**Product**
A folding agricultural spraying multirotor drone that carries 10 L of liquid.

**Who needs it and why**
Spraying contractors treat small, scattered fields. They move by pickup, fly many short sorties a day, and do their own repairs between jobs.

**Goals and targets**
- Payload: 10 L (10 kg) of water-based spray.
- Folded: within 750 x 750 mm of floor and 650 mm high.
- Open: within 1,750 mm square over the turning blades.
- Ready to fly, tank empty: 17.5 kg at most.
- Full thrust: at least 1.7 times take-off weight, for gusts.
- Loaded hover: 8 minutes or more per battery set.
- Spray rate: at least 2 L/min.
- Filler opening: at least 90 mm clear, for pouring from a can.
- On its landing gear, everything else stays 45 mm above flat ground.
- One person folds and unfolds it without tools. No catch needs more than 30 N.
- A motor or a blade is changed with hand tools, without soldering.

**Must fit**
- The operator's battery packs, two per craft: 22.2 V, 16,000 mAh, 52 x 195 x 76 mm, 1.75 kg each. They are changed without tools.
- Stock 110-degree flat-fan tips, size 015 (0.59 L/min each at 3 bar), in quarter-turn caps.

**Environment**
Pesticide mist, dust, sun, air up to 45 °C, rinsing after each day, and hard landings on rough ground.

**Volume and cost**
- 300 a year.
- Middle of the market. Cost matters, but a grounded day costs the operator more than a better part.

**The maker**
A small drone builder with a metalworking shop. There is money for about half a dozen small moulds and none for press tools. Assembly is by hand.

The designer's answer:

### What the craft has to lift

At the brief's mass limit the craft takes off at 27.5 kg, or 270 N. My own budget is 14.5 kg empty, so 24.5 kg and 240 N. Each rotor then carries 60 to 67 N in hover. I set full thrust at 120 N per rotor, 480 N in all: 2.0 times the budget weight and 1.78 times the limit.

Three cases size the structure: full thrust with the arms open, 2 g on the tank at that thrust, and a landing at three times the weight, 720 N.

### Four large rotors or six small ones

Six rotors inside 1,750 mm, with 50 mm between tips, could be about 550 mm across and sweep 1.43 m². Four rotors of 710 mm sweep 1.58 m² in a 1,559 mm square and still pass 139 mm apart. Four also means fewer motors and folds to buy and repair. The price is that a quadcopter that loses one drive comes down. So the flight controller is to keep it below 5 m and 6 m/s, stop the other three drives within 0.3 s, and hold the craft inside a boundary set 30 m back from people, the operator included. In that time three rotors can add at most 360 N / 14.5 kg x 0.3 s = 7.4 m/s to an empty craft, which would then come down within 27 m. But the drives have no brake, and this leaves out the thrust of rotors running down after the cut. The throw has to be worked out with it before release; if it passes 30 m, the boundary must widen or the speed controllers must brake. The boundary leaves strips unsprayed, which the buyer has yet to be asked about, and the stop is to be tested. None of these limits is in the model yet.

### Folding round the body

The rotor axes lie 600 mm from the centre, so the arms must fold. Folding them down fails: the front arms carry spray rods, whose nozzles end 377 mm below the arm axis, and these would swing into the tank. The arms therefore fold level, all the same way round, about upright pins near a joint 300 mm from the centre. The rear arms stop at 140 degrees and the front ones at 134, where their spray bars clear the radar and crossbar. Two-blade propellers with pivoting blades fold over the body.

### The fold joint and its lock

Full thrust bends the joint by 120 N x 300 mm = 36 N m. Two milled 6061 knuckles meet on flat faces 41 mm high. If the lower hook alone held the joint, its 30 mm lever to the top edge would load it with 1,200 N.

The hooks catch a 6 mm hardened bar. A plain bolt in a hole would need play to go in, and the arm would rattle. Here the bar slides down a 7 degree wedge and draws the faces together. The slope, tan 7° = 0.12, should lie below the friction, so that load cannot drive the bar out. The spring has a rate of about 1.9 N/mm. It is compressed 4.5 mm at rest and 10.5 mm when pressed, so it pushes back with 9 to 20 N. Friction on the wedge comes on top of that.

Disc springs under the hinge pin's nut clamp the lug with 1,650 N. I estimate 2 N m of friction to hold a folded arm. Two flats on the pin stop folding from turning it.

The outer arm is a bought carbon tube, 35 x 32 mm. At its rivet holes it bears 120 N x 261 mm / 1,070 mm³ = 29 MPa, even if the glue in the socket carries nothing. Glue and blind rivets leave the middle of the bore free for the wires.

### Hanging the load on the legs

If the load hung from the middle of the body, the centre would bend by 120 N x 600 mm = 72 N m per arm. I hang the tank on crossbars between the legs and weld the legs to the inner arm stubs, 190 mm out. That leaves 120 N x 410 mm = 49 N m. The floor pan and top plate lie 61 mm apart and take it as a pull and a push of 800 N. The pan is 1.5 mm 5052 sheet and the top plate 2.5 mm 6061, since full thrust squeezes the top plate and could buckle it.

Each landing frame is a bent 22 mm loop, a 20 mm crossbar and two 35 mm stubs, TIG welded in 6061. The legs splay 20 degrees, which sets the skids 624 mm apart over their outsides. The arm axis stands 470 mm high to leave room for tank, outlet and nozzles.

### Drives without gears

Loaded hover needs about 2.2 N m at 2,800 rpm and full thrust about 4.3 N m at 3,900 rpm. The motor gives 2.5 N m continuously and 6 N m at its peak. At 0.095 N m/A, full thrust takes 45 A in each motor's windings, and the controller is set to 63 A at most. Direct drive saves a gearbox that would have to live in dust and spray.

I buy the stator and magnet ring and build the bearings, shaft and bell around them. Two sealed 6901 bearings sit 24 mm apart, centre to centre. Each motor stands on a milled pod whose finned lower half cools the controller. The motor and pod top come off after four screws, and the phase wires unplug.

### Tank, battery and filler

The tank fills the space between the crossbars, with the battery in a trough on top, so the heavy masses stay near the centre. Welded sheet would put long seams under slosh. A blow mould costs too much for 300 tanks. Rotational moulding in HDPE gives one closed skin of 2.5 mm. It shrinks unevenly, so the battery tray, pump bracket, radar wedge, flow meter, height radar and level switch all have slots under wide washers. The inserts sit in blind bosses and leave the wet wall whole.

The mouth is 100 mm across. A threaded HDPE collar is spin welded on the neck's shoulder, where it can seat on a small neck as well as a large one.

Filled to the brim with 18 kg of spray, the craft would have a full thrust of only 480 N / 330 N = 1.5 times take-off weight. A capacitive level switch therefore reads through the tank's rear wall, 11 mm above the fill line, and the flight controller doesn't start the drives while it sees liquid there or gets no signal. On level ground it trips at about 11.7 L. With the craft tipped 2 degrees forward it trips at 12.8 L, where full thrust in cool air is still 480 N / 279 N = 1.7 times the weight. It sits on the centre line, so a sideways slope hardly matters.

### Spray line

At 0.59 L/min each, four tips give 2.4 L/min at 3 bar. The bought diaphragm pump is rated at 5 L/min and 0.35 MPa. A wide boom would need a fold of its own. Instead two rods hang from the front pods, each with a Y bar and two nozzles, and a rubber sleeve in each rod gives way when a nozzle strikes something. Delivery is by 8 mm hose, clipped on a barb at the pump and in push-in fittings from there on.

### Power and wiring

The two packs in series give 44.4 V. Loaded hover draws about 70 A: 4 x 2.2 N m x 293 rad/s = 2.6 kW at the shafts, plus losses. Using 80 % of 16 Ah, that is 11 minutes. The wires run inside the arms, cross the folds in a braided sleeve, and plug in under the canopy: power at the distribution board, signals at the flight controller.

### How it is made at 300 a year

Moulds go where counts or shapes repay them: two blade hands (1,200 blades of each a year), the Y bar, the rod flange and the filler cap. The tank's mould makes six. The canopy is vacuum formed ASA on a single tool. Flat work is laser cut and bent, so it needs no press tools. The knuckles start as slices of extrusion, which saves milling their outline. Small nylon brackets are printed.

### Building and mending it

Weld and coat the frames. Fit saddles and electrics to the pan, then clamp in the frames. Build up the tank, slide it in from the front and lower it 17 mm onto its four feet. Add root knuckles, then complete arms, hoses and plugs. Top plate, canopy, propellers and packs go on last. The packs lift over the tray's end tab and slide out to the rear.

### Check against the brief

- **10 L payload:** met. The fill line marks the rated 10 L.
- **Folded size:** met, about 680 x 630 x 555 mm of the 750 x 750 x 650 allowed, over nozzles, skids, cap tether and hub bolts.
- **Open size:** met, 1,559 mm of 1,750.
- **Empty mass:** met on the 14.5 kg budget. The pieces add up to about 15.6 kg, still inside 17.5 kg; to be weighed.
- **Thrust:** 2.0 times take-off weight, or 1.9 with the heavier sum, against 1.7. Air at 45 °C is about a tenth thinner and brings that down to 1.7 at the same speed, so nothing is to spare; to be tested on a stand, and mass must come off if it falls short.
- **Hover:** 11 minutes by calculation; to be tested.
- **Spray rate:** 2.4 L/min by tip rating; to be tested.
- **Filler:** met, 100 mm against 90.
- **Ground clearance:** not shown. The suction hose is drawn at just 45 mm, which leaves nothing for sag. It needs a clip that holds it higher, not yet in the model.
- **Folding by hand:** no tools needed; the force is to be tested. The latch spring takes 20 N at most, but a wedged bar adds friction. If the two pass 30 N, the spring must be softer.
- **Packs and tips:** met. The packs' 104 x 195 mm lie in 109 x 198 mm, and the nozzles take 015 tips in quarter-turn caps. Straps and plugs need no tools.
- **Motor and blade repair:** met. Four screws and a plug free a motor, two bolts a rotor's blades. A whole arm is slower, because its cable sleeve is glued.
- **Mist, dust, sun, heat, rinsing and hard landings:** to be tested, with the collar weld first. A landing on one leg has to be worked out before that.
- **Cost:** not costed; prices at 300 a year are needed before release.

The design has these weak spots:

- At 15.6 kg empty the take-off mass passes 25 kg, which may change the licence class. The buyer has to say whether it may, or 0.6 kg must come off.
- The tank holds about 18 L to the brim and has no baffle, so it will slosh.
- On a slope the level switch trips early or late. Tipped 5 degrees forward it lets about 14.5 L pass, which leaves 1.6 times take-off weight; tipped 5 degrees back it refuses a full tank until the craft is turned. The flight controller must also refuse to start when tipped more than 2 degrees forward, which it isn't set to do yet.
- Each arm has a single lock.
- There is no main fuse, since a blown one would drop the craft.
- Full thrust draws about 190 A through battery plugs rated at 180 A, or 300 A for a minute, so it is for short bursts only, which the flight controller has yet to be set to enforce.

To be done next. None of it is in the model that follows yet, and all three points hold up its release:

1. Arm lock: missed, since one failed bar frees an arm in flight. Add a second catch that closes by itself and holds the arm at full thrust if the bar fails. Its place and shape have to be worked out; on the hook's 30 mm lever it would carry 1,200 N. It makes folding a little slower.
2. Short circuit: missed, since nothing is shown to cut one off. Test, with both packs in series, that their protection boards cut off a short but not the drives' peak of 4 x 63 = 252 A. If they let a short through, add a main fuse that carries that peak; if they trip at the peak, set the speed controllers lower, but not below the 45 A of full thrust.
3. Slosh: missed, since nothing slows the liquid in a half-full tank. Add a baffle that goes in through the mouth, and fly with the tank half full to settle its size. Rinsing will take longer.

design.py (build123d, millimetres) builds the pieces and their assembly, and ends with product, the parts list, where each made piece names the folder of its shop programs. Its other words: bodies: what moves as one, the first standing still; joins: how the copies of a body hold; joints: a tree, each at 0 in the pose drawn; stops: copies that meet at the end of a range; springs: their two ends; cables: drawn only; order: each copy with the way it comes from, and how far; show: about six seconds of the product at work; slings: cloth or cord fast to two bodies; bends: pressed aside as the other moves; carries: the load of its use; yearly: how many are made in a year; spec: the ratings, loads, sizes and flows of such a product; drives: what moves each axis; tools: tool points with their payload; balances: it walks, flies, swims or balances. Part 1 of 4:

FILE: design.py
"""Folding 10 L crop-spraying quadcopter, standing folded. The filler end is the front (-y)."""
import functools
import math

from build123d import *


# ---------------------------------------------------------------- layout
ARM_Z = 470                       # arm axes above the floor
FOLD_R, ROTOR_R = 300, 600        # joint faces and rotor axes from the centre, arms open
REACH = ROTOR_R - FOLD_R
ARM_ANGLES = (225, 315, 45, 135)  # front left, front right, rear right, rear left
FOLD_STOP, FRONT_STOP = 140, 134  # the front arms stop sooner, with their spray bars clear of radar and crossbar
FOLDS = (131, FRONT_STOP, FOLD_STOP, FOLD_STOP)
FOLD_ENDS = (FRONT_STOP, FRONT_STOP, FOLD_STOP, FOLD_STOP)
BLADE_WAYS = (170, 240, 2, 47)    # where the folded blades point
BLADE_FOLD = 88
Y_WAYS = (16, -23)                # how the two Y bars are clamped
VALVE_WAYS = ((160, -5), (10, -70))
TUBE_D, TUBE_WALL = 35, 1.5

# ---------------------------------------------------------------- landing frames
LEG_TOP = 134                     # the legs meet the stubs on a square of twice this
LEG_D, LEG_WALL, LEG_BEND, LEG_SHORT = 22, 1.5, 55, 10
SPLAY, RAKE = 20, 11
BAR_D, BAR_WALL, BAR_Z = 20, 1.2, 267
WELD_GAP, VENT_D = 0.2, 3
STUB_IN, STUB_WALL = 100, 2       # inner end of a stub from the centre, and its wall

# ---------------------------------------------------------------- centre body
SHEET, SHEET_BEND = 1.5, 1.5
PAN_Z, PAN_FLANGE, PAN_SIDE, PAN_NOTCH = 433.5, 22, 102, 17
CLAMP_RADII = (110, 164)
CLAMP_T, CLAMP_W, CLAMP_PITCH, CLAMP_RING, CLAMP_GAP = 12, 63, 54, 4, 0.3
CLAMP_EAR, CLAMP_BOSS, CAP_UP = 8, 12, 24.5
TOP_HALF, TOP_CORNER, TOP_T = 142, 98, 2.5   # thick enough not to buckle at full thrust
CANOPY_Z, CANOPY_SHOULDER, CANOPY_BROW, CANOPY_TOP = 436, 505, 527, 531
CANOPY_HALF, CANOPY_CORNER, CANOPY_BEVEL, CANOPY_CROWN = 178, 111, 23, 85
CANOPY_DRAFT, CANOPY_WALL, CANOPY_R, CANOPY_NOTCH = 3, 1.5, 5, 42
CANOPY_SCREW_Z, CANOPY_SCREW_Y = 449, 92
SEAL_T, SEAL_FITTED, SEALING_WASHER_T, SEALING_WASHER_FITTED = 3, 2, 1, 0.8   # foam and rubber, free and squeezed
DOME_D, DOME_TOP, MAST_SCREW, MAST_LEAD_D = 60, 539, 13, 10
LAMP_Z, LAMP_SCREW, LAMP_W, LAMP_H, LAMP_DROP = 486, 34, 98, 26, 3
BOARD, BOARD_T, BOARD_LIFT = 104, 2.6, 8
BOARD_HOLES = [(x, y) for x in (-46, 46) for y in (-18, 18)]
DRIVE_SOCKET_R, XT90_PIN, MAIN_HOLE = 52, 5.5, 6             # MAIN_HOLE takes an XT90's pin or a 6 AWG core
SMALL_SOCKETS = ((10, -43), (-10, -43))                      # power module, pump
BOARD_INLETS = ((-8, 42), (8, 42))                           # plus, minus
PAD_T, GROMMET_D = 3, 20
MODULE_AT, RECEIVER_AT, GROMMET_AT = (0, -110), (112, 0), (-125, 30)
INLET_X, INLET_Y, INLET_SCREW = 10, 143, 21
BULLET, BULLET_PIN = (31, 15, 20), 7.5                       # the battery's sockets, and their pins from the middle
LINK_W, LINK_T = 12, 2            # the copper link that puts the packs in series
CORNER_SEAL_R, CORNER_SEAL_T = 173, 4                        # foam bulkheads across the bay's corners
CORNER_SEAL = [(67, -36.3), (69, -33), (68, -14), (72.5, -14), (69, 33), (66.5, 36.5), (45, 49)]   # half the outline, from the stub's axis
ANTENNA_X, ANTENNA_Y, ANTENNA_DROP, ANTENNA_TILT, WHIP_D, CLIP_Y, CLIP_MOUTH = 159, -35, 38, 10, 10, 21, 8.4

# ---------------------------------------------------------------- fold joint: x along the arm from the joint face
KNUCKLE_H, KNUCKLE_SIDE, KNUCKLE_BACK = 41, 18, -41
ROOT_BLOCK, ROOT_END, ROOT_RIVET = 19, 45, 34
ARM_BLOCK, ARM_END, ARM_RIVET = 16, 61, 39
SOCKET_D, SOCKET_FLOOR, SEAT_D, CABLE_BORE = 39, 2, TUBE_D + 0.1, 29
SEAM_W, SEAM_DEPTH = 0.6, 0.3     # the line round the arm's socket
RIVET_D, RIVET_HOLE = 4, 4.1
MOUTH_Y, MOUTH_DEPTH, MOUTH_R = (-15.5, 15.5), 8, 8           # the root knuckle's window for the loom
PIN_Y, PIN_D, EAR_R = 25, 5, 6.5
PIN_HEAD_D, PIN_THREAD, PIN_RELIEF = 9, 8.5, (3, 1.5)
PIN_FLATS, FLATS_L, FLATS_PLAY = 4.2, 4.5, 0.1               # two flats key the pin in the lower ear
BUSH_D, BUSH_L, BUSH_LIP, ROOT_EAR_Z, LUG_PLAY = 7, 4, 1, 16.5, 0.1
DISC_STACK = 1.9                  # three nested disc springs as fitted, 2.2 when free
HORN_REACH, HORN_R, STOP_Z = 16, 2.5, 12
LATCH_X, LATCH_Y, LATCH_D, LATCH_TRAVEL, LATCH_PLAY = -6.5, -29, 6, 6, 0.06
LATCH_SEAT, LATCH_WEDGE = 1.2, 7  # the bar wedges so far short of its slot's end, on a face of this angle
POCKET_Y, POCKET_H, POCKET_DEPTH, POCKET_R = (-38.5, -19.5), 33, 17, 3.5
HOOK_Z, HOOK_L, HOOK_BACK, HOOK_BARB, HOOK_NOSE = (4.2, 14.4), 16.3, (-37.8, -35.9), -26.4, -29.8
ROD_D, ROD_THREAD, TAIL_D, TAIL_L, BUTTON_D, BUTTON_H = 5, 4, 3, 14.5, 10, 4
SPRING_D, SPRING_WIRE, SPRING_L, SPRING_FREE = 8, 0.8, 14, 18.5
DRIVER_SLOT = (1.5, 1.2)          # width and depth, in the hinge pin's head

# ---------------------------------------------------------------- pod: origin on the rotor axis, level with the arm's
POD_R, POD_NECK, POD_TAIL, POD_NOSE, POD_NOSE_W, POD_BLEND = 41, 21.5, -107, 52, 34, 14
TUB_H, TUB_FLOOR, BAY_R, BAY_NECK, TUBE_END = 20, 2, 36.5, 18, -57
POD_TOP_H, POD_PLATE, POD_WALL, NOSE_BEVEL = 17, 3, 2.5, 9
POST, POST_D, DOWEL_Y, DOWEL_IN = 25, 8, 35.5, 5             # screws and dowels between tub and top
FLANGE_SCREW, FLANGE_BOSS = (10, 23), (7, 11)                # the drop rod's own screws, and their bosses in the tub
LUG_XS, LUG_Y, LUG_END, LUG_H, LUG_BOSS = (-102, -93), 23.5, -88, 7, 12
CLAMP_WALL, CLAMP_FILLET, LOCK_X = 3, 3, -70
FIN_D, FIN_H, FIN_PITCH, FIN_IN = 3.2, 12, 5.5, 0.5
FLUTE_W, FLUTE_DEPTH = 3, 0.8     # between the ribs on the underside
POD_LAMP_W, PHASE_HOLE, PHASE_D, ESC_X = 26, (-28, 0), 10.5, -11
BEARING_ID, BEARING_OD, BEARING_W = 12, 24, 6                # 6901
TOWER_Z, TOWER_FOOT_D, TOWER_FOOT_H, TOWER_D, TOWER_PCD, TOWER_LIP = 16, 42, 7, 30, 34, 1.5
SPACER_L, SPACER_BORE = 18, 21
STATOR_D, STATOR_L, AIR_GAP = 76, 20, 0.4
MOTOR_D, RING_Z, RING_H, RING_SEAT = 82, 18.5, 28, 79
BELL_Z, BELL_TOP, BELL_UNDER, BELL_SPIGOT, BELL_BORE = RING_Z + RING_H, 56, 48.5, 2.5, 75
BELL_GROOVES, GROOVE_W, GROOVE_DEPTH = (47.5, 50.5, 53.5), 1.5, 2
BELL_POCKETS, BELL_POCKET_R, BELL_POCKET_W, BELL_SKIN = 6, 29.5, 13, 2
PILOT_D, PILOT_H = 16, 2
HUB_SCREWS = [(x, y) for x in (-7, 7) for y in (-16.5, 16.5)]
PIVOT, ROOT_R, ROOT_T, BLADE_Z, PIVOT_WASHER = 25, 11, 6, 72, 1
HUB_BASE, HUB_POST, STRAP_T, STRAP_W, BOLT_HOLE = 4, (26, 24), 3, 18, 5.2
PIVOT_D, PIVOT_PLAY, WAVE_GAP = 8, 0.2, 0.7   # the steel bush that a blade turns on, and its wave spring's fitted height
# along the blade from its pivot: leading edge, trailing edge, thickness, pitch angle, height; 28 x 12 inch.
# The blade rises from its root, so that its own pull carries most of the lift's bending.
BLADE_ROWS = [(0, 10.5, -10.5, 5.8, 0, 0), (13, 11, -11, 5.8, 0, 0), (25, 12.5, -15.5, 5.8, 6, 0.5), (38, 15, -25, 5.6, 13, 1.5),
              (54, 18, -34.5, 5.3, 17, 2.5), (72, 20, -40, 4.7, 17, 3), (95, 21, -42.5, 4.3, 16, 3.5), (125, 21, -43, 4, 14.7, 3.5),
              (163, 21, -41, 3.6, 13.4, 3), (205, 20, -37, 3.2, 12, 2), (250, 18, -32, 2.8, 10.5, 1), (290, 14, -27, 2.3, 9.5, -0.5),
              (316, 8, -22, 1.9, 8.5, -1.5), (330, -1, -18, 1.5, 8, -2)]
BLADE_CAMBER, BLADE_EDGE = 250, 0.9
BLADE_NECK = (13, 54)             # the root's full section runs into the aerofoil between these

# ---------------------------------------------------------------- drop rods
FLANGE_D, FLANGE_H, WALL = 56, 13, 2.5
DROP_D, DROP_WALL, SPIGOT_L = 20, 1, 20
SLEEVE_D, SLEEVE_BORE, SLEEVE_L, SLEEVE_SCREWS = 28, 19, 46, (7, 38)
DROP_TOP, Y_Z, Y_FLOOR = -57, -221, 3
Y_HALF, Y_W, Y_HUB, Y_SOCKET_D, Y_SOCKET_H = 86, 20, (27, 21), 25, 48
Y_END_D, Y_END_TOP, Y_END_ARM, Y_END_FOOT, SHANK_D = 23, -41, -53, -74, 17
Y_EARS = ((16.5, 42), (Y_HALF + 15, -63), (-Y_HALF - 15, -63))
Y_EAR_W, SLIT, MOULD_DRAFT = 10, 1.5, 1
Y_HINGE, Y_HINGE_R, Y_HINGE_W, Y_SEAM, COLLET_HOLE = (15.5, -26), 4, 19, 0.6, 15
HOSE_D, SUCTION_D, TEE_D, TEE_ARM = 8, 12, 14, 19
TEE_AT = (-9, -(Y_SOCKET_D + TEE_D) / 2, 7)
TIE_XS, TIE_Z, TIE_W, TIE_T = (70, 187), 385, 3.5, 1

# ---------------------------------------------------------------- tank: corners of its facets, TANK_R inside the skin
# The rated 10 L stand at the fill line on the hips; the room above it is left empty.
TANK_R, TANK_WALL, WAIST_Z, DENT_R = 8, 2.5, 236, 4
FILL_Z, FILL_YS = 252, (-112, -76)
TANK_CORNERS = {"top front": (141, -120, 333), "top rear": (141, 120, 333), "brow": (57, -230, 315), "tail top": (81, 190, 309),
                "hip front": (179.5, -120, 252), "hip rear": (179.5, 130, 252), "tail": (89, 201, 252), "chin": (57, -231.5, 252),
                "waist front": (180, -120.5, WAIST_Z), "waist rear": (180, 130.5, WAIST_Z), "tail foot": (89.3, 201.5, WAIST_Z),
                "keel front": (70, -144, 157), "keel rear": (70, 147, 157)}
TROUGH_Z, TROUGH_W, TROUGH_FRONT = 291, 190, -114
DIP_Y, DIP_L, DIP_Z = 17, 68, 324
NOSE_Y, NOSE_R, NOSE_CHIN, NOSE_SLOPE = -232, 76, (-298, 296), 32
SUMP_Y, SUMP_Z, OUTLET_HOLE = -87, 126, 33
NECK_Y, NECK_Z, NECK_TILT, NECK_R, NECK_TAPER, NECK_H, MOUTH_D = -236, 329, 5, 61, 7, 27, 100
COLLAR_D, COLLAR_H, COLLAR_FOOT, COLLAR_BORE = 131, 39.5, 2.5, 124
LAND_BORE, LAND_TOP = 106, 30     # the collar's inner ledge, whose underside is its weld land
CAP_THREAD, CAP_PITCH, CAP_THREAD_Z = 135, 3, (21, 33)
WINDOW_Z, WINDOW_H, WINDOW_R = 9, 6, 40
CAP_D, CAP_Z, CAP_H, CAP_ROOF, CAP_LOBES = 141, 20, 25, 3.4, 8
TETHER_W, TETHER_T, TETHER_EYE = 17, 1.5, (-73, 8)
OUTLET_D, OUTLET_H, OUTLET_THREAD, GASKET_T, ELBOW_DROP = 49, 21, 20, 2, 39
SPOUT_THREAD, SPOUT_PITCH, SPOUT_BORE, SPOUT_L, SPOUT_FLANGE, SPOUT_RELIEF = 42, 2, 28, 13, (46, 2), 3   # the outlet's neck
STRAINER_LIP = (32, 1.5)
INSERT_D, INSERT_L, INSERT_HOLE = 8, 8, 10                   # M4 inserts in blind bosses, which leave the wet wall whole
TRAY_SLOT, BRACKET_SLOT, MOUNT_SLOT_W = 7.5, 6.5, 5.5        # room round the M4 screws for the scatter of the tank's shrinkage
FOOT_SLOT = 6                     # the same room: flow meter, height radar and level switch are bought with slots so long in their feet
MOUNT_WASHER_D, MOUNT_WASHER_BORE, MOUNT_WASHER_T = 12, 4.3, 1   # DIN 9021 M4, which covers that room
HANGER_YS, HANGER_T, HANGER_RING, HANGER_SCREW, HANGER_FOOT = (-55, 74), 14, 4, 18, 6
LEDGE_Z, LEDGE_W, LEDGE_BACK, LEDGE_SCREW = WAIST_Z - TANK_R, 32, 158, 170   # the tank rests on the hangers' feet, in four pockets
SPARE_YS, SPARE_DOWN, SPARE_FRONT = (-14, 34), (42, 88), (48, 108)           # inserts for other fittings
PACK = (52, 195, 76)
TRAY_Y, TRAY_L, TRAY_W, TRAY_H, TRAY_SCREWS, BELT_Y, BELT_W = 10, 230, 112, 18, (36, 107), 55, 20
TAB_Y, TAB_W, TAB_H, TAB_SLIT = 99, 48, 16, 2                 # the tray's end stops
PUMP_FEET, PUMP_HOLES, HAT_W, HAT_H, HAT_L = (43, 24), (16, 22), 54, 13, 66
PUMP_AXIS, PUMP_PORT, PUMP_ELBOW_X = 30, 64, 120
RADAR_Y, RADAR_Z, RADAR_PLATE, RADAR_T, RADAR_SCREWS = -238, 191, (104, 101), 6, (45, 22)
WEDGE_CHEEK, WEDGE_BASE, WEDGE_SEAT, WEDGE_SCREWS = 8, 3, 68, (24, 14)
ALTIMETER_Y, ALTIMETER_SCREW = 100, 42
LEVEL_DOWN, LEVEL_SCREW, LEVEL_SWITCH = 48, 20, (24, 16, 12)  # on the rear wall, its middle 11 above the fill line
METER_Y, METER_SEAT, METER_AXIS, METER_SCREW, MAIN_TEE_Y = 105, 85, 22, 18, 15

CLEAR = {3: 3.4, 4: 4.5, 5: 5.5}
PITCH = {3: 0.5, 4: 0.7, 5: 0.8, 6: 1, 10: 1.5}
CLINCH_HOLE, TAPPING_PILOT, LEAD_IN = 4.2, 2.3, 0.4


# ================================================================ helpers
def sin(a):
    return math.sin(math.radians(a))


def cos(a):
    return math.cos(math.radians(a))


def tan(a):
    return math.tan(math.radians(a))


X, Y, Z = Vector(1, 0, 0), Vector(0, 1, 0), Vector(0, 0, 1)
UP = (Align.CENTER, Align.CENTER, Align.MIN)
DOWN = (Align.CENTER, Align.CENTER, Align.MAX)
FLIP = Rot(180, 0, 0)
SIDES = (-1, 1)
QUARTERS = [Rot(0, 0, a) for a in (0, 90, 180, 270)]
once = functools.cache


def facing(point, way):
    """A place at the point, with its z along the way."""
    return Plane(Vector(point), z_dir=Vector(way)).location


def spot(place, x=0, y=0, z=0):
    return (place * Pos(x, y, z)).position


def heading(place, x=0, y=0, z=0):
    return spot(place, x, y, z) - place.position


def grid(x, y):
    return [(a * x, b * y) for a in SIDES for b in SIDES]


def rod(d, start, way, length, mode=Mode.ADD):
    add(Solid.make_cylinder(d / 2, length, Plane(Vector(start), z_dir=Vector(way))), mode=mode)


def bore(d, start, way, depth):
    rod(d, start, way, depth, Mode.SUBTRACT)


def blind_thread(d, start, way, depth):
    bore(d, start, way, depth)
    bore(d - PITCH[d], start, way, depth + 3 * PITCH[d])


def lead_in(d, mouth, way, size=None):
    size = size or LEAD_IN
    add(Solid.make_cone(d / 2 + size, d / 2 - 0.1, size + 0.1, Plane(Vector(mouth), z_dir=Vector(way))), mode=Mode.SUBTRACT)


def block(xs, ys, zs, mode=Mode.ADD):
    add(Solid.make_box(xs[1] - xs[0], ys[1] - ys[0], zs[1] - zs[0], Plane((xs[0], ys[0], zs[0]))), mode=mode)


def outline(*points):
    """A face in XY through points, counter-clockwise whichever way they are given."""
    turn = sum(a[0] * b[1] - a[1] * b[0] for a, b in zip(points, points[1:] + points[:1]))
    return Face(Wire.make_polygon([Vector(*p) for p in (points if turn > 0 else points[::-1])]))


def spin(*points):
    """Revolves (radius, z) points about z."""
    revolve(Plane.XZ * outline(*points), Axis.Z)


def octagon(half, corner):
    return [(a * p, b * q) for a, b, p, q in [(1, 1, half, corner), (1, 1, corner, half), (-1, 1, corner, half), (-1, 1, half, corner),
                                              (-1, -1, half, corner), (-1, -1, corner, half), (1, -1, corner, half), (1, -1, half, corner)]]


def near(corners, *points):
    return [min(corners, key=lambda v: (Vector(v) - Vector(*p)).length) for p in points]


def grown(core, by):
    """The core with a skin all round, which rounds its edges."""
    return core.solid().offset_3d([], by, kind=Kind.ARC)


def bent_strip(points, t):
    """Section of a bent sheet whose middle runs through the points."""
    with BuildSketch() as section:
        with BuildLine() as middle:
            FilletPolyline(*points, radius=SHEET_BEND + t / 2)
        trace(middle.line, t)
    return section.sketch


def ring(outer, inner, height):
    with BuildPart() as p:
        Cylinder(outer / 2, height, align=UP)
        Hole(inner / 2)
    return p.part


# ================================================================ landing frames
LOOP_H = (ARM_Z - LEG_D / 2) / cos(SPLAY)
SKID_X = LEG_TOP + LOOP_H * sin(SPLAY)
SKID_HALF = LEG_TOP + LOOP_H * tan(RAKE)
BAR_UP = (BAR_Z - LEG_D / 2) / cos(SPLAY)
BAR_HALF = SKID_HALF - BAR_UP * tan(RAKE)
BAR_X = SKID_X - BAR_UP * sin(SPLAY)
LEG_R = LEG_TOP * math.sqrt(2)
STUB_OUT = FOLD_R - ROOT_BLOCK - SOCKET_FLOOR
LEG_END = (LEG_TOP + LEG_SHORT * sin(RAKE), LOOP_H - LEG_SHORT * cos(RAKE))


def stub_way(end):
    """Outward along the stub at one end of a landing loop, seen from the loop."""
    return Vector(end * cos(45), -sin(SPLAY) * cos(45), cos(SPLAY) * cos(45))


@once
def make_landing_loop():
    with BuildPart() as p:
        with BuildLine() as path:
            FilletPolyline((-LEG_END[0], LEG_END[1]), (-SKID_HALF, 0), (SKID_HALF, 0), LEG_END, radius=LEG_BEND)
        with BuildSketch(Plane(path.wire() @ 0, z_dir=path.wire() % 0)):
            Circle(LEG_D / 2)
            Circle(LEG_D / 2 - LEG_WALL, mode=Mode.SUBTRACT)
        sweep(path=path.wire())
        for s in SIDES:  # coped to the stubs, which stay whole
            bore(TUBE_D + WELD_GAP, Vector(s * LEG_TOP, LOOP_H) - stub_way(s) * TUBE_D, stub_way(s), 2 * TUBE_D)
        bore(VENT_D, (0, 0, 0), -Z, LEG_D)  # vents the welds
    return p.part


BAR_CUT = BAR_HALF - 7


@once
def make_crossbar():
    with BuildPart() as p:
        with BuildSketch(Plane.YZ):
            Circle(BAR_D / 2)
            Circle(BAR_D / 2 - BAR_WALL, mode=Mode.SUBTRACT)
        extrude(amount=BAR_CUT, both=True)
        for s in SIDES:  # coped to the legs
            up = Vector(-s * sin(RAKE), cos(RAKE), 0)
            bore(LEG_D + WELD_GAP, X * s * BAR_HALF - up * BAR_D, up, 2 * BAR_D)
        bore(VENT_D, (0, 0, 0), -Y, BAR_D)  # vents the weld
    return p.part


@once
def make_stub_a():
    with BuildPart() as p:
        with BuildSketch(Plane.YZ.offset(STUB_IN)):
            Circle(TUBE_D / 2)
            Circle(TUBE_D / 2 - STUB_WALL, mode=Mode.SUBTRACT)
        extrude(amount=STUB_OUT - STUB_IN)
        bore(RIVET_HOLE, (FOLD_R - ROOT_RIVET, 0, TUBE_D), -Z, 2 * TUBE_D)
    return p.part


# ================================================================ centre body
PAN_TOP = PAN_Z + SHEET
SADDLE_H = ARM_Z - PAN_TOP
TOP_Z = ARM_Z + CAP_UP
DECK_Z = TOP_Z + TOP_T
CLAMP_PLACES = [Rot(0, 0, a) * Pos(r, 0, 0) * Rot(0, 0, 90) for a in ARM_ANGLES for r in CLAMP_RADII]
CLAMP_HOLES = [tuple(spot(c, s * CLAMP_PITCH / 2))[:2] for c in CLAMP_PLACES for s in SIDES]
CAP_HOLES = [tuple(c.position)[:2] for c in CLAMP_PLACES]
SADDLE_THREAD = 11


def skirt(z, inside=0):
    """A place on the canopy's +x side, or so far inside it: z points out, x runs level."""
    normal = Vector(cos(CANOPY_DRAFT), 0, sin(CANOPY_DRAFT))
    return Plane(Vector(CANOPY_HALF - (z - CANOPY_Z) * tan(CANOPY_DRAFT), 0, z) - normal * inside, x_dir=Y, z_dir=normal).location


FLANGE_IN = CANOPY_WALL + SEAL_FITTED
PAN_CORNER = spot(skirt(CANOPY_SCREW_Z, FLANGE_IN + SHEET / 2))
PAN_MID = PAN_CORNER.X + (PAN_CORNER.Z - PAN_Z - SHEET / 2) * tan(CANOPY_DRAFT)   # where the middles of floor and flange cross
PAN_FLAT = PAN_MID - (SHEET_BEND + SHEET / 2) * tan(45 + CANOPY_DRAFT / 2)
CLIP_SCREW = 8
INLET_SCREWS = [(x, INLET_Y + y) for x, y in grid(INLET_X, INLET_SCREW)]


@once
def pan_floor():
    leg = (ARM_Z - PAN_Z) / cos(SPLAY)
    with BuildSketch() as floor:
        Polygon(*octagon(PAN_FLAT, PAN_SIDE), align=None)
        for places, d in [(grid(LEG_TOP + leg * sin(SPLAY), LEG_TOP + leg * tan(RAKE)), 2 * PAN_NOTCH), (CLAMP_HOLES, CLEAR[4]),
                          (BOARD_HOLES, CLINCH_HOLE), ([GROMMET_AT], GROMMET_D), ([(s * ANTENNA_X, ANTENNA_Y) for s in SIDES], 6.4),
                          ([(s * ANTENNA_X, CLIP_Y + t * CLIP_SCREW) for s, t in grid(1, 1)], CLEAR[3]),
                          (INLET_SCREWS, CLEAR[3])]:
            with Locations(*places):
                Circle(d / 2, mode=Mode.SUBTRACT)
        with Locations((-INLET_X, INLET_Y), (INLET_X, INLET_Y)):
            RectangleRounded(BULLET[1] + 1, BULLET[0] + 1, 1, mode=Mode.SUBTRACT)  # panel sockets with 8 mm bullets
    return floor.sketch


@once
def make_floor_pan():
    with BuildPart() as p:
        extrude(pan_floor(), SHEET)
        side = bent_strip([(PAN_FLAT - 1, SHEET / 2), (PAN_MID, SHEET / 2),
                           (PAN_MID - PAN_FLANGE * sin(CANOPY_DRAFT), SHEET / 2 + PAN_FLANGE * cos(CANOPY_DRAFT))], SHEET)
        for turn in QUARTERS:
            extrude(turn * (Plane.XZ * side), PAN_SIDE, both=True)
            for s in SIDES:
                hole = Pos(0, 0, -PAN_Z) * turn * skirt(CANOPY_SCREW_Z) * Pos(s * CANOPY_SCREW_Y, 0, 0)
                bore(CLINCH_HOLE, hole.position, heading(hole, z=-1), 8)
    return p.part


@once
def make_top_plate():
    with BuildPart() as p:
        with BuildSketch() as plate:
            Polygon(*octagon(TOP_HALF, TOP_CORNER), align=None)
            fillet(plate.vertices(), 8)
            with BuildSketch(mode=Mode.PRIVATE) as window:
                Polygon((TOP_HALF - 24, -46), (TOP_HALF - 24, 46), (64, 46), (32, 14), (32, -14), (64, -46), align=None)
                fillet(window.vertices(), 12)
            with PolarLocations(0, 4):
                add(window.sketch, mode=Mode.SUBTRACT)
            with Locations(*CAP_HOLES):
                Circle(CLEAR[4] / 2, mode=Mode.SUBTRACT)
            with PolarLocations(MAST_SCREW, 2):
                Circle(CLEAR[3] / 2, mode=Mode.SUBTRACT)
            Circle(MAST_LEAD_D / 2, mode=Mode.SUBTRACT)
        extrude(amount=TOP_T)
    return p.part


@once
def make_root_saddle():
    with BuildPart() as p:
        with BuildSketch(Plane.XZ):
            with Locations((0, -CLAMP_GAP)):
                Rectangle(CLAMP_W, SADDLE_H - CLAMP_GAP, align=(Align.CENTER, Align.MAX))
            Circle(TUBE_D / 2, mode=Mode.SUBTRACT)
            with Locations((0, -TUBE_D / 2 - CLAMP_RING)):
                RectangleRounded(2 * CLAMP_PITCH - CLAMP_W, SADDLE_H, 6, align=(Align.CENTER, Align.MAX), mode=Mode.SUBTRACT)
        extrude(amount=CLAMP_T / 2, both=True)
        for s in SIDES:
            x = s * CLAMP_PITCH / 2
            bore(4 - PITCH[4], (x, 0, 0), -Z, SADDLE_H)
            bore(4, (x, 0, -CLAMP_GAP), -Z, SADDLE_THREAD)
            bore(4, (x, 0, -SADDLE_H), Z, SADDLE_THREAD)
    return p.part


@once
def make_root_cap():
    r = TUBE_D / 2 + CLAMP_RING
    with BuildPart() as p:
        with BuildSketch(Plane.XZ) as side:
            Circle(r)
            Rectangle(CLAMP_W, 2 * CLAMP_EAR)
            Rectangle(CLAMP_BOSS, 2 * CAP_UP)  # carries the top plate
            Circle(TUBE_D / 2, mode=Mode.SUBTRACT)
            split(bisect_by=Plane.XZ.offset(-CLAMP_GAP), keep=Keep.BOTTOM)
            fillet(near(side.vertices(), *[(s * r, CLAMP_EAR) for s in SIDES], *[(s * CLAMP_BOSS / 2, r - 1) for s in SIDES]), 3.2)
        extrude(amount=CLAMP_T / 2, both=True)
        for s in SIDES:
            bore(CLEAR[4], (s * CLAMP_PITCH / 2, 0, 0), Z, CLAMP_EAR)
        bore(4, (0, 0, 0), Z, CAP_UP)
    return p.part


@once
def canopy_form(inside):
    """The canopy's faceted skin, or the face so far inside it, running on below the rim."""
    def level(z, half, corner):
        return [(x, y, z) for x, y in octagon(half, corner)]
    lean, half = tan(CANOPY_DRAFT), CANOPY_HALF - CANOPY_R / cos(CANOPY_DRAFT)
    corner = CANOPY_CORNER - CANOPY_R * tan(22.5)
    rows = [(z, half - (z - CANOPY_Z) * lean, corner - (z - CANOPY_Z) * lean * tan(22.5)) for z in (CANOPY_Z - 30, CANOPY_SHOULDER - 2)]
    rows += [(CANOPY_BROW - CANOPY_R, rows[1][1] - CANOPY_BEVEL, rows[1][2] - CANOPY_BEVEL), (CANOPY_TOP - CANOPY_R, CANOPY_CROWN, CANOPY_CROWN - 30)]
    with BuildPart() as core:
        ConvexPolyhedron([point for row in rows for point in level(*row)])
    return grown(core.part, CANOPY_R - inside)


CANOPY_SCREWS = [turn * skirt(CANOPY_SCREW_Z) * Pos(s * CANOPY_SCREW_Y, 0, 0) for turn in QUARTERS for s in SIDES]
NOSE_LAMP = QUARTERS[3] * skirt(LAMP_Z)
LAMP_SCREWS = [NOSE_LAMP * Pos(s * LAMP_SCREW, 0, 0) for s in SIDES]
LAMP_LEAD_D, DOME_HOLE = 8, DOME_D + 4
CANOPY_HOLES = [(place, CLEAR[3]) for place in CANOPY_SCREWS + LAMP_SCREWS] + [(NOSE_LAMP, LAMP_LEAD_D)]


@once
def make_canopy():
    with BuildPart() as p:
        add(canopy_form(0))
        add(canopy_form(CANOPY_WALL), mode=Mode.SUBTRACT)
        split(bisect_by=Plane.XY.offset(CANOPY_Z), keep=Keep.TOP)
        for a in ARM_ANGLES:
            with BuildSketch(Plane(Rot(0, 0, a) * Plane.YZ.offset(LEG_R).location)):
                with Locations((0, ARM_Z - CANOPY_NOTCH / 2)):
                    SlotCenterToCenter(CANOPY_NOTCH, CANOPY_NOTCH, rotation=90)
            extrude(amount=CANOPY_NOTCH, mode=Mode.SUBTRACT)
        bore(DOME_HOLE, (0, 0, CANOPY_TOP), -Z, 5)
        for hole, d in CANOPY_HOLES:
            bore(d, spot(hole, z=1), heading(hole, z=-1), 4)
    return p.part


@once
def make_canopy_seal():
    with BuildPart() as p:
        with BuildSketch():
            RectangleRounded(2 * PAN_SIDE, 14, 1)
            with GridLocations(2 * CANOPY_SCREW_Y, 0, 2, 1):
                Circle(2, mode=Mode.SUBTRACT)
        extrude(amount=SEAL_T)
    return p.part


@once
def make_lamp_gasket():
    with BuildPart() as p:
        with BuildSketch():
            with Locations((0, -LAMP_DROP)):
                RectangleRounded(LAMP_W - 2, LAMP_H - 2, 9)
            Circle(LAMP_LEAD_D / 2, mode=Mode.SUBTRACT)
            with GridLocations(2 * LAMP_SCREW, 0, 2, 1):
                Circle(2, mode=Mode.SUBTRACT)
        extrude(amount=SEAL_T)
    return p.part


@once
def make_distribution_board():
    with BuildPart() as p:
        with BuildSketch():
            RectangleRounded(BOARD, BOARD, 5)
            with Locations(*BOARD_HOLES):
                Circle(1.6, mode=Mode.SUBTRACT)
            with Locations(*BOARD_INLETS):
                Circle(MAIN_HOLE / 2, mode=Mode.SUBTRACT)
            with PolarLocations(DRIVE_SOCKET_R, 4, ARM_ANGLES[0]), GridLocations(0, 2 * XT90_PIN, 1, 2):
                Circle(MAIN_HOLE / 2, mode=Mode.SUBTRACT)
            with Locations(*SMALL_SOCKETS), GridLocations(5, 0, 2, 1):
                Circle(0.9, mode=Mode.SUBTRACT)
        extrude(amount=BOARD_T)
    return p.part


@once
def make_series_link():
    with BuildPart() as p:
        with BuildSketch():
            SlotCenterToCenter(2 * INLET_X, LINK_W)
            with GridLocations(2 * INLET_X, 0, 2, 1):
                Circle(MAIN_HOLE / 2 + 0.1, mode=Mode.SUBTRACT)
        extrude(amount=LINK_T)
    return p.part


@once
def make_corner_seal():  # grips the stub, and is squeezed by pan and canopy
    with BuildPart() as p:
        with BuildSketch():
            add(outline(*CORNER_SEAL, *[(-x, y) for x, y in CORNER_SEAL[::-1]]))
            Circle(TUBE_D / 2 - 1, mode=Mode.SUBTRACT)
        extrude(amount=CORNER_SEAL_T)
    return p.part


WHIP_WAY = Vector(0, cos(ANTENNA_TILT), sin(ANTENNA_TILT))
CLIP_DROP = ANTENNA_DROP - (CLIP_Y - ANTENNA_Y) * tan(ANTENNA_TILT)


@once
def make_antenna_clip():
    with BuildPart() as p:
        Box(WHIP_D + 4, 2 * CLIP_SCREW + 8, 10, align=DOWN)
        Box(WHIP_D + 4, 8, CLIP_DROP + 4, align=DOWN)
        bore(WHIP_D + 0.2, Vector(0, 0, -CLIP_DROP) - WHIP_WAY * 10, WHIP_WAY, 20)
        block((-CLIP_MOUTH / 2, CLIP_MOUTH / 2), (-4, 4), (-CLIP_DROP - 4, -13), Mode.SUBTRACT)  # two springy fingers
        for s in SIDES:
            bore(TAPPING_PILOT, (0, s * CLIP_SCREW, 0), -Z, 10)
    return p.part


# ================================================================ fold joint
PIN_AT = Vector(0, PIN_Y)
HORN_ANGLE = 180 - FOLD_STOP + math.degrees(math.asin((PIN_Y - KNUCKLE_SIDE - HORN_R) / HORN_REACH))
STOP_X = HORN_REACH * cos(HORN_ANGLE + FRONT_STOP)   # where a front arm's horn lands on its stop screw
LUG_ZS = {-1: BUSH_LIP - ROOT_EAR_Z, 1: ROOT_EAR_Z - LUG_PLAY - BUSH_LIP}   # the arm's lug between the bushes' flanges


def tangent_to(point, centre, r, turn):
    """Where a line from the point touches the circle."""
    away = Vector(point) - centre
    return centre + away.normalized().rotate(Axis.Z, turn * math.degrees(math.acos(r / away.length))) * r


@once
def root_ear():
    foot = (-ROOT_BLOCK + 3, KNUCKLE_SIDE)
    with BuildSketch() as ear:
        with Locations(PIN_AT):
            Circle(EAR_R)
        add(outline(foot, (0, KNUCKLE_SIDE), (0, PIN_Y), tuple(tangent_to(foot, PIN_AT, EAR_R, -1))[:2]))
    return ear.sketch


@once
def arm_ear():
    """The lug with its horn, which meets the root knuckle's side when the arm is folded."""
    horn, foot = PIN_AT + Vector(cos(HORN_ANGLE), sin(HORN_ANGLE)) * HORN_REACH, (ARM_BLOCK - 3, KNUCKLE_SIDE)
    with BuildSketch() as ear:
        with Locations(PIN_AT):
            Circle(EAR_R)
        with Locations(horn):
            Circle(HORN_R)
        add(outline((0, KNUCKLE_SIDE), foot, tuple(tangent_to(foot, horn, HORN_R, 1))[:2], tuple(horn)[:2],
                    tuple(tangent_to((0, PIN_Y + 4), horn, HORN_R, -1))[:2], (0, PIN_Y + 4)))
    return ear.sketch


HOOK_THROAT = LATCH_Y - LATCH_D / 2 - 0.2


def catch(y):
    """A point on the hook's wedge."""
    return LATCH_X - LATCH_D / 2 / cos(LATCH_WEDGE) - (y - LATCH_Y - LATCH_SEAT) * tan(LATCH_WEDGE), y


@once
def hook():
    """The ramp pushes the latch bar aside; the bar springs back down the barb's wedge and draws the joint faces together."""
    tip = catch(HOOK_BARB)
    return outline((0, HOOK_BACK[0]), (0, HOOK_THROAT), catch(HOOK_THROAT), tip, (tip[0] - 1, HOOK_BARB), (-HOOK_L, HOOK_NOSE), (-HOOK_L, HOOK_BACK[1]))


def knuckle_body(way, thick, end, rivet):
    block(sorted((0, way * thick)), (KNUCKLE_BACK, KNUCKLE_SIDE), (-KNUCKLE_H / 2, KNUCKLE_H / 2))
    rod(SOCKET_D, X * way * thick, X * way, end - thick)
    bore(SEAT_D, X * way * (thick + SOCKET_FLOOR), X * way, end)
    lead_in(SEAT_D, X * way * end, X * -way)
    bore(CABLE_BORE, (0, 0, 0), X * way, end)
    bore(RIVET_HOLE, (way * rivet, 0, KNUCKLE_H), -Z, 2 * KNUCKLE_H)


def window(ys, corner):
    """A pocket's outline on the root knuckle's joint face."""
    with BuildSketch() as figure:
        with Locations((sum(ys) / 2, 0)):
            RectangleRounded(ys[1] - ys[0], POCKET_H, corner)
    return figure.sketch


@once
def pin_seat():
    """The lower ear's hole: its round sides carry the arm, and its flats keep the pin from turning."""
    with BuildSketch() as seat:
        Circle(PIN_D / 2)
        Rectangle(2 * PIN_D, PIN_FLATS, mode=Mode.INTERSECT)
    return seat.sketch


STOP_THREAD, GUIDE_PLAY = 5.5, 0.1


@once
def make_root_knuckle():
    with BuildPart() as p:
        knuckle_body(-1, ROOT_BLOCK, ROOT_END, ROOT_RIVET)
        for z in (ROOT_EAR_Z, -KNUCKLE_H / 2):
            extrude(Pos(0, 0, z) * root_ear(), KNUCKLE_H / 2 - ROOT_EAR_Z, dir=Z)
        extrude(Pos(PIN_AT) * pin_seat(), KNUCKLE_H, dir=-Z, mode=Mode.SUBTRACT)
        bore(PIN_HEAD_D, (0, PIN_Y, 0), Z, KNUCKLE_H)
        lead_in(PIN_HEAD_D, (0, PIN_Y, KNUCKLE_H / 2), -Z)
        extrude(Plane.YZ * window(POCKET_Y, POCKET_R), POCKET_DEPTH, dir=-X, mode=Mode.SUBTRACT)
        extrude(Plane.YZ * window(MOUTH_Y, MOUTH_R), MOUTH_DEPTH, dir=-X, mode=Mode.SUBTRACT)
        lead_in(CABLE_BORE, X * -MOUTH_DEPTH, -X)
        with BuildSketch():  # the slots that carry the latch bar's ends
            with Locations((LATCH_X, LATCH_Y + LATCH_TRAVEL / 2)):
                SlotCenterToCenter(LATCH_TRAVEL, LATCH_D + LATCH_PLAY, rotation=90)
        extrude(amount=KNUCKLE_H, both=True, mode=Mode.SUBTRACT)
        bore(ROD_D + GUIDE_PLAY, (LATCH_X, KNUCKLE_BACK, 0), Y, 5)  # the button is guided in both walls of the pocket
        bore(TAIL_D + GUIDE_PLAY, (LATCH_X, LATCH_Y, 0), Y, -LATCH_Y)
        blind_thread(3, (STOP_X, KNUCKLE_SIDE, STOP_Z), -Y, STOP_THREAD)
    return p.part


FACE_HOLES = [(KNUCKLE_BACK + 3.5, s * (KNUCKLE_H / 2 - 3.5)) for s in SIDES]


@once
def make_arm_knuckle():
    with BuildPart() as p:
        knuckle_body(1, ARM_BLOCK, ARM_END, ARM_RIVET)
        lead_in(CABLE_BORE, (0, 0, 0), X)
        add(Plane.YZ.offset(ARM_RIVET - SEAM_W / 2) * ring(SOCKET_D + 1, SOCKET_D - 2 * SEAM_DEPTH, SEAM_W), mode=Mode.SUBTRACT)
        extrude(Pos(0, 0, LUG_ZS[-1]) * arm_ear(), LUG_ZS[1] - LUG_ZS[-1], dir=Z)
        for z in (HOOK_Z[0], -HOOK_Z[1]):
            extrude(Pos(0, 0, z) * hook(), HOOK_Z[1] - HOOK_Z[0], dir=Z)
        bore(BUSH_D, (0, PIN_Y, KNUCKLE_H), -Z, 2 * KNUCKLE_H)
        for s in SIDES:
            lead_in(BUSH_D, (0, PIN_Y, LUG_ZS[s]), Z * -s)
        for y, z in FACE_HOLES:
            bore(3, (0, y, z), X, ARM_BLOCK)
    return p.part


# The pin's head runs through the upper ear and bears on the upper bush. Disc springs under its nut pull it down, and so clamp the
# lug's two flanges between head and lower ear; their friction holds a folded arm. The pin's flats lead the head's drag into the
# lower ear, past the nut, which is set with threadlocker so that their backlash can't walk it.
PIN_Z, PIN_PLAY = ROOT_EAR_Z - LUG_PLAY, 0.04
PIN_HEAD_H, PIN_SHANK = KNUCKLE_H / 2 - PIN_Z, KNUCKLE_H / 2 + PIN_Z - 0.2
PIN_L = PIN_SHANK + PIN_THREAD
FLAT_Y, FLAT_TOP = (PIN_FLATS - FLATS_PLAY) / 2, FLATS_L - PIN_SHANK


def hinge_pin(stock):
    """With so much left on the diameters that are ground."""
    r, head, neck, relief = (PIN_D - PIN_PLAY + stock) / 2, (PIN_HEAD_D - PIN_PLAY + stock) / 2, PIN_RELIEF[0] / 2, -PIN_SHANK - PIN_RELIEF[1]
    with BuildPart() as p:
        spin((0, PIN_HEAD_H), (head, PIN_HEAD_H), (head, 0), (r, 0), (r, r - 2 - PIN_SHANK), (2, -PIN_SHANK), (neck, -PIN_SHANK), (neck, relief),
             (2, relief), (2, 0.5 - PIN_L), (1.5, -PIN_L), (0, -PIN_L))
    return p.part


@once
def make_hinge_pin():
    with BuildPart() as p:
        add(hinge_pin(0))
        with Locations(Z * PIN_HEAD_H):
            Box(PIN_HEAD_D, *DRIVER_SLOT, align=DOWN, mode=Mode.SUBTRACT)
        for s in SIDES:
            block((-PIN_D, PIN_D), sorted((s * FLAT_Y, s * PIN_D)), (-PIN_L, FLAT_TOP), Mode.SUBTRACT)
    return p.part


@once
def make_latch_bar():
    with BuildPart() as p:
        Cylinder(LATCH_D / 2, KNUCKLE_H)
        chamfer(p.edges().filter_by(GeomType.CIRCLE), LEAD_IN)
        bore(ROD_THREAD, (0, -LATCH_D, 0), Y, 2 * LATCH_D)
    return p.part


BUTTON_STEM, BUTTON_THREAD, BUTTON_RELIEF = LATCH_Y - LATCH_D / 2 - KNUCKLE_BACK + SPRING_L, 6, 1.5


@once
def make_latch_button():
    top, tail, thread = BUTTON_STEM + BUTTON_H, TAIL_D / 2, ROD_THREAD / 2
    with BuildPart() as p:
        spin((0, -TAIL_L), (tail - 0.5, -TAIL_L), (tail, 0.5 - TAIL_L), (tail, -BUTTON_THREAD), (thread, 0.5 - BUTTON_THREAD), (thread, -BUTTON_RELIEF),
             (tail, -BUTTON_RELIEF), (tail, 0), (ROD_D / 2, 0), (ROD_D / 2, BUTTON_STEM), (BUTTON_D / 2, BUTTON_STEM), (BUTTON_D / 2, top - 1.5),
             (BUTTON_D / 2 - 1.5, top), (0, top))
    return p.part


@once
def make_latch_spring():
    return ring(SPRING_D, SPRING_D - 2 * SPRING_WIRE, SPRING_L)


ARM_TUBE_IN = ARM_BLOCK + SOCKET_FLOOR


@once
def make_arm_tube():
    with BuildPart() as p:
        rod(TUBE_D, X * ARM_TUBE_IN, X, REACH + TUBE_END - ARM_TUBE_IN)
        bore(TUBE_D - 2 * TUBE_WALL, (0, 0, 0), X, REACH)
        bore(RIVET_HOLE, (ARM_RIVET, 0, TUBE_D), -Z, 2 * TUBE_D)
        with BuildSketch():  # the pod's lock screw leaves 3 degrees each way for levelling the rotor
            with Locations((REACH + LOCK_X, 0)):
                SlotOverall(5, 3.2, rotation=90)
        extrude(amount=TUBE_D, mode=Mode.SUBTRACT)
    return p.part


# ================================================================ pod and motor
POSTS, DOWELS, FLANGE_SCREWS = grid(POST, POST), [(0, s * DOWEL_Y) for s in SIDES], grid(*FLANGE_SCREW)
LUG_HOLES = [(x, s * LUG_Y) for x in LUG_XS for s in SIDES]
LUG_HALF, CLAMP_END = LUG_Y + 4, TUBE_END - 0.5
TOWER_HOLES = [(TOWER_PCD / 2 * cos(a), TOWER_PCD / 2 * sin(a)) for a in (0, 90, 180, 270)]
TOWER_DOWEL = (TOWER_PCD / 2 * cos(45), TOWER_PCD / 2 * sin(45))
BLEND_AT = Vector(-math.sqrt((POD_R + POD_BLEND) ** 2 - (POD_NECK + POD_BLEND) ** 2), POD_NECK + POD_BLEND)
NECK_FINS = [LUG_END + 6 + k * FIN_PITCH for k in range(10)]
FIN_ROW = [*[Vector(x, POD_NECK - FIN_IN) for x in NECK_FINS[:8]], *[BLEND_AT + Vector(cos(a), sin(a)) * (POD_BLEND + FIN_IN) for a in (-74, -54)],
           *[Vector(cos(a), sin(a)) * (POD_R - FIN_IN) for a in (38 + k * math.degrees(FIN_PITCH / POD_R) for k in range(14))]]
FIN_HOLES = [(q.X, s * q.Y) for q in FIN_ROW for s in SIDES]
LUG_FLUTES = [(sum(LUG_XS) / 2, s * (LUG_HALF - FIN_IN)) for s in SIDES]
FLUTE_XS = NECK_FINS + [-x for x in NECK_FINS[8:]]
UPPER_BEARING_Z = TOWER_Z + BEARING_W + SPACER_L
TOWER_H = 2 * BEARING_W + SPACER_L + TOWER_LIP

STATOR_Z = TOWER_Z + TOWER_FOOT_H
POST_THREAD, FLANGE_THREAD, TOWER_SEAT = 9, 7.5, TOWER_FOOT_D + 0.05


def keyhole(r, tail, neck, nose, nose_half, blend, corner):
    """The pod's plan: a round middle, a neck toward the arm and a nose for the lamp."""
    with BuildSketch() as plan:
        Circle(r)
        add(outline((tail, -neck), (0, -neck), (0, neck), (tail, neck)))
        if nose:
            add(outline((0, -nose_half), (nose, -nose_half), (nose, nose_half), (0, nose_half)))
        fillet(near(plan.vertices(), *[(-math.sqrt(r * r - neck * neck), s * neck) for s in SIDES]), blend)
        if nose:
            fillet(near(plan.vertices(), *[(math.sqrt(r * r - nose_half ** 2), s * nose_half) for s in SIDES]), 6.5)
        if corner:
            fillet(near(plan.vertices(), *[(tail, s * neck) for s in SIDES]), corner)
    return plan.sketch


def round_posts(hollow, corner):
    """The hollow less the posts, which run into its wall."""
    with BuildSketch() as plan:
        add(hollow)
        with Locations(*[Location((x, y), math.degrees(math.atan2(y, x))) for x, y in POSTS + DOWELS]):
            Circle(POST_D / 2, mode=Mode.SUBTRACT)
        fillet(plan.vertices(Select.LAST).filter_by(lambda v: Vector(v).length > math.hypot(POST, POST) + 1), corner)
    return plan.sketch


@once
def tub_plan():
    return keyhole(POD_R, POD_TAIL, POD_NECK, POD_NOSE, POD_NOSE_W / 2, POD_BLEND, 0)


@once
def tub_lugs():
    half = [(POD_TAIL, LUG_HALF), (LUG_END, LUG_HALF), (LUG_END + 12, POD_NECK), (LUG_END + 18, POD_NECK)]
    with BuildSketch() as lugs:
        add(outline(*half, *[(x, -y) for x, y in half[::-1]]))
        fillet(lugs.vertices().filter_by(lambda v: abs(v.Y) > LUG_Y), 3)
        fillet(near(lugs.vertices(), half[2], (half[2][0], -POD_NECK)), 7)
    return lugs.sketch


@once
def tub_bosses():
    with BuildSketch() as bosses:
        with Locations(((POD_TAIL + LUG_END) / 2, 0)):
            RectangleRounded(LUG_END - POD_TAIL, 2 * LUG_HALF, 3)
        add(outline((LUG_END - 4, -POD_NECK), (LUG_END + 4, -POD_NECK), (LUG_END + 4, POD_NECK), (LUG_END - 4, POD_NECK)))
        fillet(near(bosses.vertices(), *[(LUG_END, s * POD_NECK) for s in SIDES]), 2.6)
    return bosses.sketch


@once
def tub_bay():  # holds the speed controller
    return round_posts(keyhole(BAY_R, TUBE_END, BAY_NECK, POD_NOSE + 1, POD_LAMP_W / 2, 4, 4), 3.2)


@once
def top_hollow():
    return round_posts(keyhole(POD_R - POD_WALL, TUBE_END + POD_WALL, POD_NECK - POD_WALL, 0, 0, 1, 4.5), 4.2)


@once
def make_pod_tub():
    with BuildPart() as p:
        extrude(tub_plan(), TUB_H, dir=-Z)
        extrude(tub_lugs(), LUG_H, dir=-Z)
        extrude(tub_bosses(), LUG_BOSS, dir=-Z)
        extrude(tub_bay(), TUB_H - TUB_FLOOR, dir=-Z, mode=Mode.SUBTRACT)
        bore(TUBE_D, X * POD_TAIL, X, TUBE_END - POD_TAIL + 5)
        with BuildSketch(Plane.XY.offset(-TUB_H)):
            with Locations(*FIN_HOLES, *LUG_FLUTES):
                Circle(FIN_D / 2)
        extrude(amount=FIN_H, mode=Mode.SUBTRACT)
        with Locations(*[(x, 0, -TUB_H) for x in FLUTE_XS]):
            Box(FLUTE_W, 2 * POD_R, FLUTE_DEPTH, align=UP, mode=Mode.SUBTRACT)
        for x, y in FLANGE_SCREWS:
            rod(FLANGE_BOSS[0], (x, y, -TUB_H), Z, FLANGE_BOSS[1])
            blind_thread(3, (x, y, -TUB_H), Z, FLANGE_THREAD)
        for holes, d, depth in ((POSTS, CLEAR[3], TUB_H), (LUG_HOLES, 3, LUG_BOSS), (DOWELS, 3, DOWEL_IN), (DOWELS, 2.8, DOWEL_IN + 2)):
            for x, y in holes:
                bore(d, (x, y, 0), -Z, depth)
        for x, y in DOWELS:
            lead_in(3, (x, y, 0), -Z)
    return p.part


@once
def make_pod_top():
    with BuildPart() as p:
        extrude(keyhole(POD_R, TUBE_END, POD_NECK, POD_NOSE, POD_NOSE_W / 2, POD_BLEND, 0), POD_TOP_H, dir=Z)
        extrude(Plane.XZ * outline((POD_NOSE - NOSE_BEVEL, POD_TOP_H), (POD_NOSE, POD_TOP_H), (POD_NOSE, POD_TOP_H - NOSE_BEVEL * tan(30))),
                POD_NOSE_W, both=True, mode=Mode.SUBTRACT)
        extrude(top_hollow(), POD_TOP_H - POD_PLATE, dir=Z, mode=Mode.SUBTRACT)
        bore(TOWER_SEAT, (0, 0, TOWER_Z), Z, 2)
        bore(SPACER_BORE, (0, 0, 0), Z, POD_TOP_H)
        bore(PHASE_D, (*PHASE_HOLE, 0), Z, POD_TOP_H)
        for x, y in TOWER_HOLES:
            bore(CLEAR[3], (x, y, 0), Z, POD_TOP_H)
        for x, y in POSTS:
            blind_thread(3, (x, y, 0), Z, POST_THREAD)
        for x, y in DOWELS:
            bore(3.05, (x, y, 0), Z, DOWEL_IN + 1)
            lead_in(3.05, (x, y, 0), Z)
    return p.part


@once
def pod_clamp_section():
    with BuildSketch() as section:
        Circle(TUBE_D / 2 + CLAMP_WALL)
        Rectangle(2 * LUG_HALF, 2 * (LUG_H - 1))
        Circle(TUBE_D / 2, mode=Mode.SUBTRACT)
        split(bisect_by=Plane.XZ.offset(-2 * CLAMP_GAP), keep=Keep.BOTTOM)
    return section.sketch


@once
def make_pod_clamp():
    with BuildPart() as p:
        extrude(Plane.YZ.offset(POD_TAIL) * pod_clamp_section(), CLAMP_END - POD_TAIL, dir=X)
        with BuildSketch():
            with Locations(*[(LUG_END + 20, s * (POD_NECK + 10)) for s in SIDES]):
                RectangleRounded(40, 20, CLAMP_FILLET)
        extrude(amount=LUG_H, mode=Mode.SUBTRACT)
        for x, y in LUG_HOLES:
            bore(CLEAR[3], (x, y, 0), Z, LUG_H)
        bore(3, (LOCK_X, 0, 0), Z, TUBE_D)
    return p.part


TOWER_FIT = TOWER_D - 0.05


@once
def make_bearing_tower():
    seat, foot = (BEARING_OD - 0.006) / 2, TOWER_FOOT_D / 2  # K7 seats for two 6901 bearings
    with BuildPart() as p:
        spin((seat + 0.3, 0), (foot - 0.3, 0), (foot, 0.3), (foot, TOWER_FOOT_H), (TOWER_FIT / 2, TOWER_FOOT_H), (TOWER_FIT / 2, TOWER_H - 0.6),
             (TOWER_FIT / 2 - 0.6, TOWER_H), (SPACER_BORE / 2, TOWER_H), (SPACER_BORE / 2, TOWER_H - TOWER_LIP), (seat, TOWER_H - TOWER_LIP), (seat, 0.3))
        for x, y in TOWER_HOLES + [TOWER_DOWEL]:
            bore(3, (x, y, 0), Z, TOWER_FOOT_H)
    return p.part


@once
def make_bearing_spacer():
    return ring(BEARING_OD - 0.1, SPACER_BORE, SPACER_L)


SHAFT_L, SHAFT_PRESS_D, SHAFT_THREAD = BELL_TOP - TOWER_Z, BEARING_ID + 0.04, 10


@once
def make_motor_shaft():
    r, grip = (BEARING_ID - 0.01) / 2, BELL_UNDER - TOWER_Z  # g6: it slides in the inner rings, so that the wave washer can preload them
    with BuildPart() as p:
        spin((0, 0), (r - 0.5, 0), (r, 0.5), (r, grip), (SHAFT_PRESS_D / 2, grip + 0.5), (SHAFT_PRESS_D / 2, SHAFT_L), (PILOT_D / 2, SHAFT_L),
             (PILOT_D / 2, SHAFT_L + PILOT_H - LEAD_IN), (PILOT_D / 2 - LEAD_IN, SHAFT_L + PILOT_H), (0, SHAFT_L + PILOT_H))
        blind_thread(5, (0, 0, 0), Z, SHAFT_THREAD)
    return p.part


BELL_FIT = RING_SEAT - 0.04   # room for retaining compound


@once
def bell_pocket():
    with BuildSketch() as pocket:
        SlotArc(Edge.make_circle(BELL_POCKET_R, start_angle=-14, end_angle=14), BELL_POCKET_W)
    return pocket.sketch


@once
def make_motor_bell():
    r, low = MOTOR_D / 2, BELL_Z - BELL_SPIGOT
    grooves = [q for z in BELL_GROOVES for q in ((r, z), (r - GROOVE_DEPTH, z), (r - GROOVE_DEPTH, z + GROOVE_W), (r, z + GROOVE_W))]
    with BuildPart() as p:
        spin((BELL_BORE / 2, low), (BELL_FIT / 2 - 0.4, low), (BELL_FIT / 2, low + 0.4), (BELL_FIT / 2, BELL_Z), (r, BELL_Z), *grooves, (r, BELL_TOP - 0.5),
             (r - 0.5, BELL_TOP), (BEARING_ID / 2 + LEAD_IN, BELL_TOP), (BEARING_ID / 2, BELL_TOP - LEAD_IN), (BEARING_ID / 2, BELL_UNDER),
             (BELL_BORE / 2, BELL_UNDER))
        with BuildSketch(Plane.XY.offset(BELL_UNDER)):  # the webs between the pockets stir the air
            with PolarLocations(0, BELL_POCKETS):
                add(bell_pocket())
        extrude(amount=BELL_TOP - BELL_SKIN - BELL_UNDER, dir=Z, mode=Mode.SUBTRACT)
        for x, y in HUB_SCREWS:
            bore(3, (x, y, BELL_TOP), -Z, BELL_TOP - BELL_UNDER)
    return p.part


# ================================================================ propeller
HUB_PAD = BLADE_Z - ROOT_T / 2 - PIVOT_WASHER - BELL_TOP
HUB_BORE = PILOT_D + 0.05
PIVOT_L = PIVOT_WASHER + ROOT_T + WAVE_GAP
HUB_H = HUB_PAD + PIVOT_L
POST_CORNER = Vector(PIVOT - HUB_POST[0] / 2, HUB_POST[1] / 2)
BLADE_STOP = 180 - math.degrees(math.atan2(POST_CORNER.Y, POST_CORNER.X) + math.asin(ROOT_R / POST_CORNER.length))


@once
def make_propeller_hub():
    with BuildPart() as p:
        with BuildSketch() as base:
            SlotCenterToCenter(2 * PIVOT, HUB_POST[1])
            RectangleRounded(2 * HUB_SCREWS[-1][0] + 8, 2 * HUB_SCREWS[-1][1] + 8, 4)
            fillet(near(base.vertices(), *grid(HUB_SCREWS[-1][0] + 4, HUB_POST[1] / 2)), 4.2)
        extrude(amount=HUB_BASE)
        with BuildSketch():
            SlotCenterToCenter(2 * PIVOT, HUB_POST[1])
        extrude(amount=HUB_PAD)
        Box(*HUB_POST, HUB_H, align=UP)  # the post stops the blades and carries the strap
        Hole(HUB_BORE / 2)
        lead_in(HUB_BORE, (0, 0, 0), Z)
        with Locations(*HUB_SCREWS):
            Hole(CLEAR[3] / 2)
        with GridLocations(2 * PIVOT, 0, 2, 1):
            Hole(2.5)
    return p.part


@once
def make_hub_strap():
    with BuildPart() as p:
        with BuildSketch():
            SlotCenterToCenter(2 * PIVOT, STRAP_W)
            with GridLocations(2 * PIVOT, 0, 2, 1):
                Circle(BOLT_HOLE / 2, mode=Mode.SUBTRACT)
        extrude(amount=STRAP_T)
    return p.part


@once
def make_blade_bush():  # the bolt clamps it solid between hub and strap
    return ring(PIVOT_D, BOLT_HOLE, PIVOT_L)
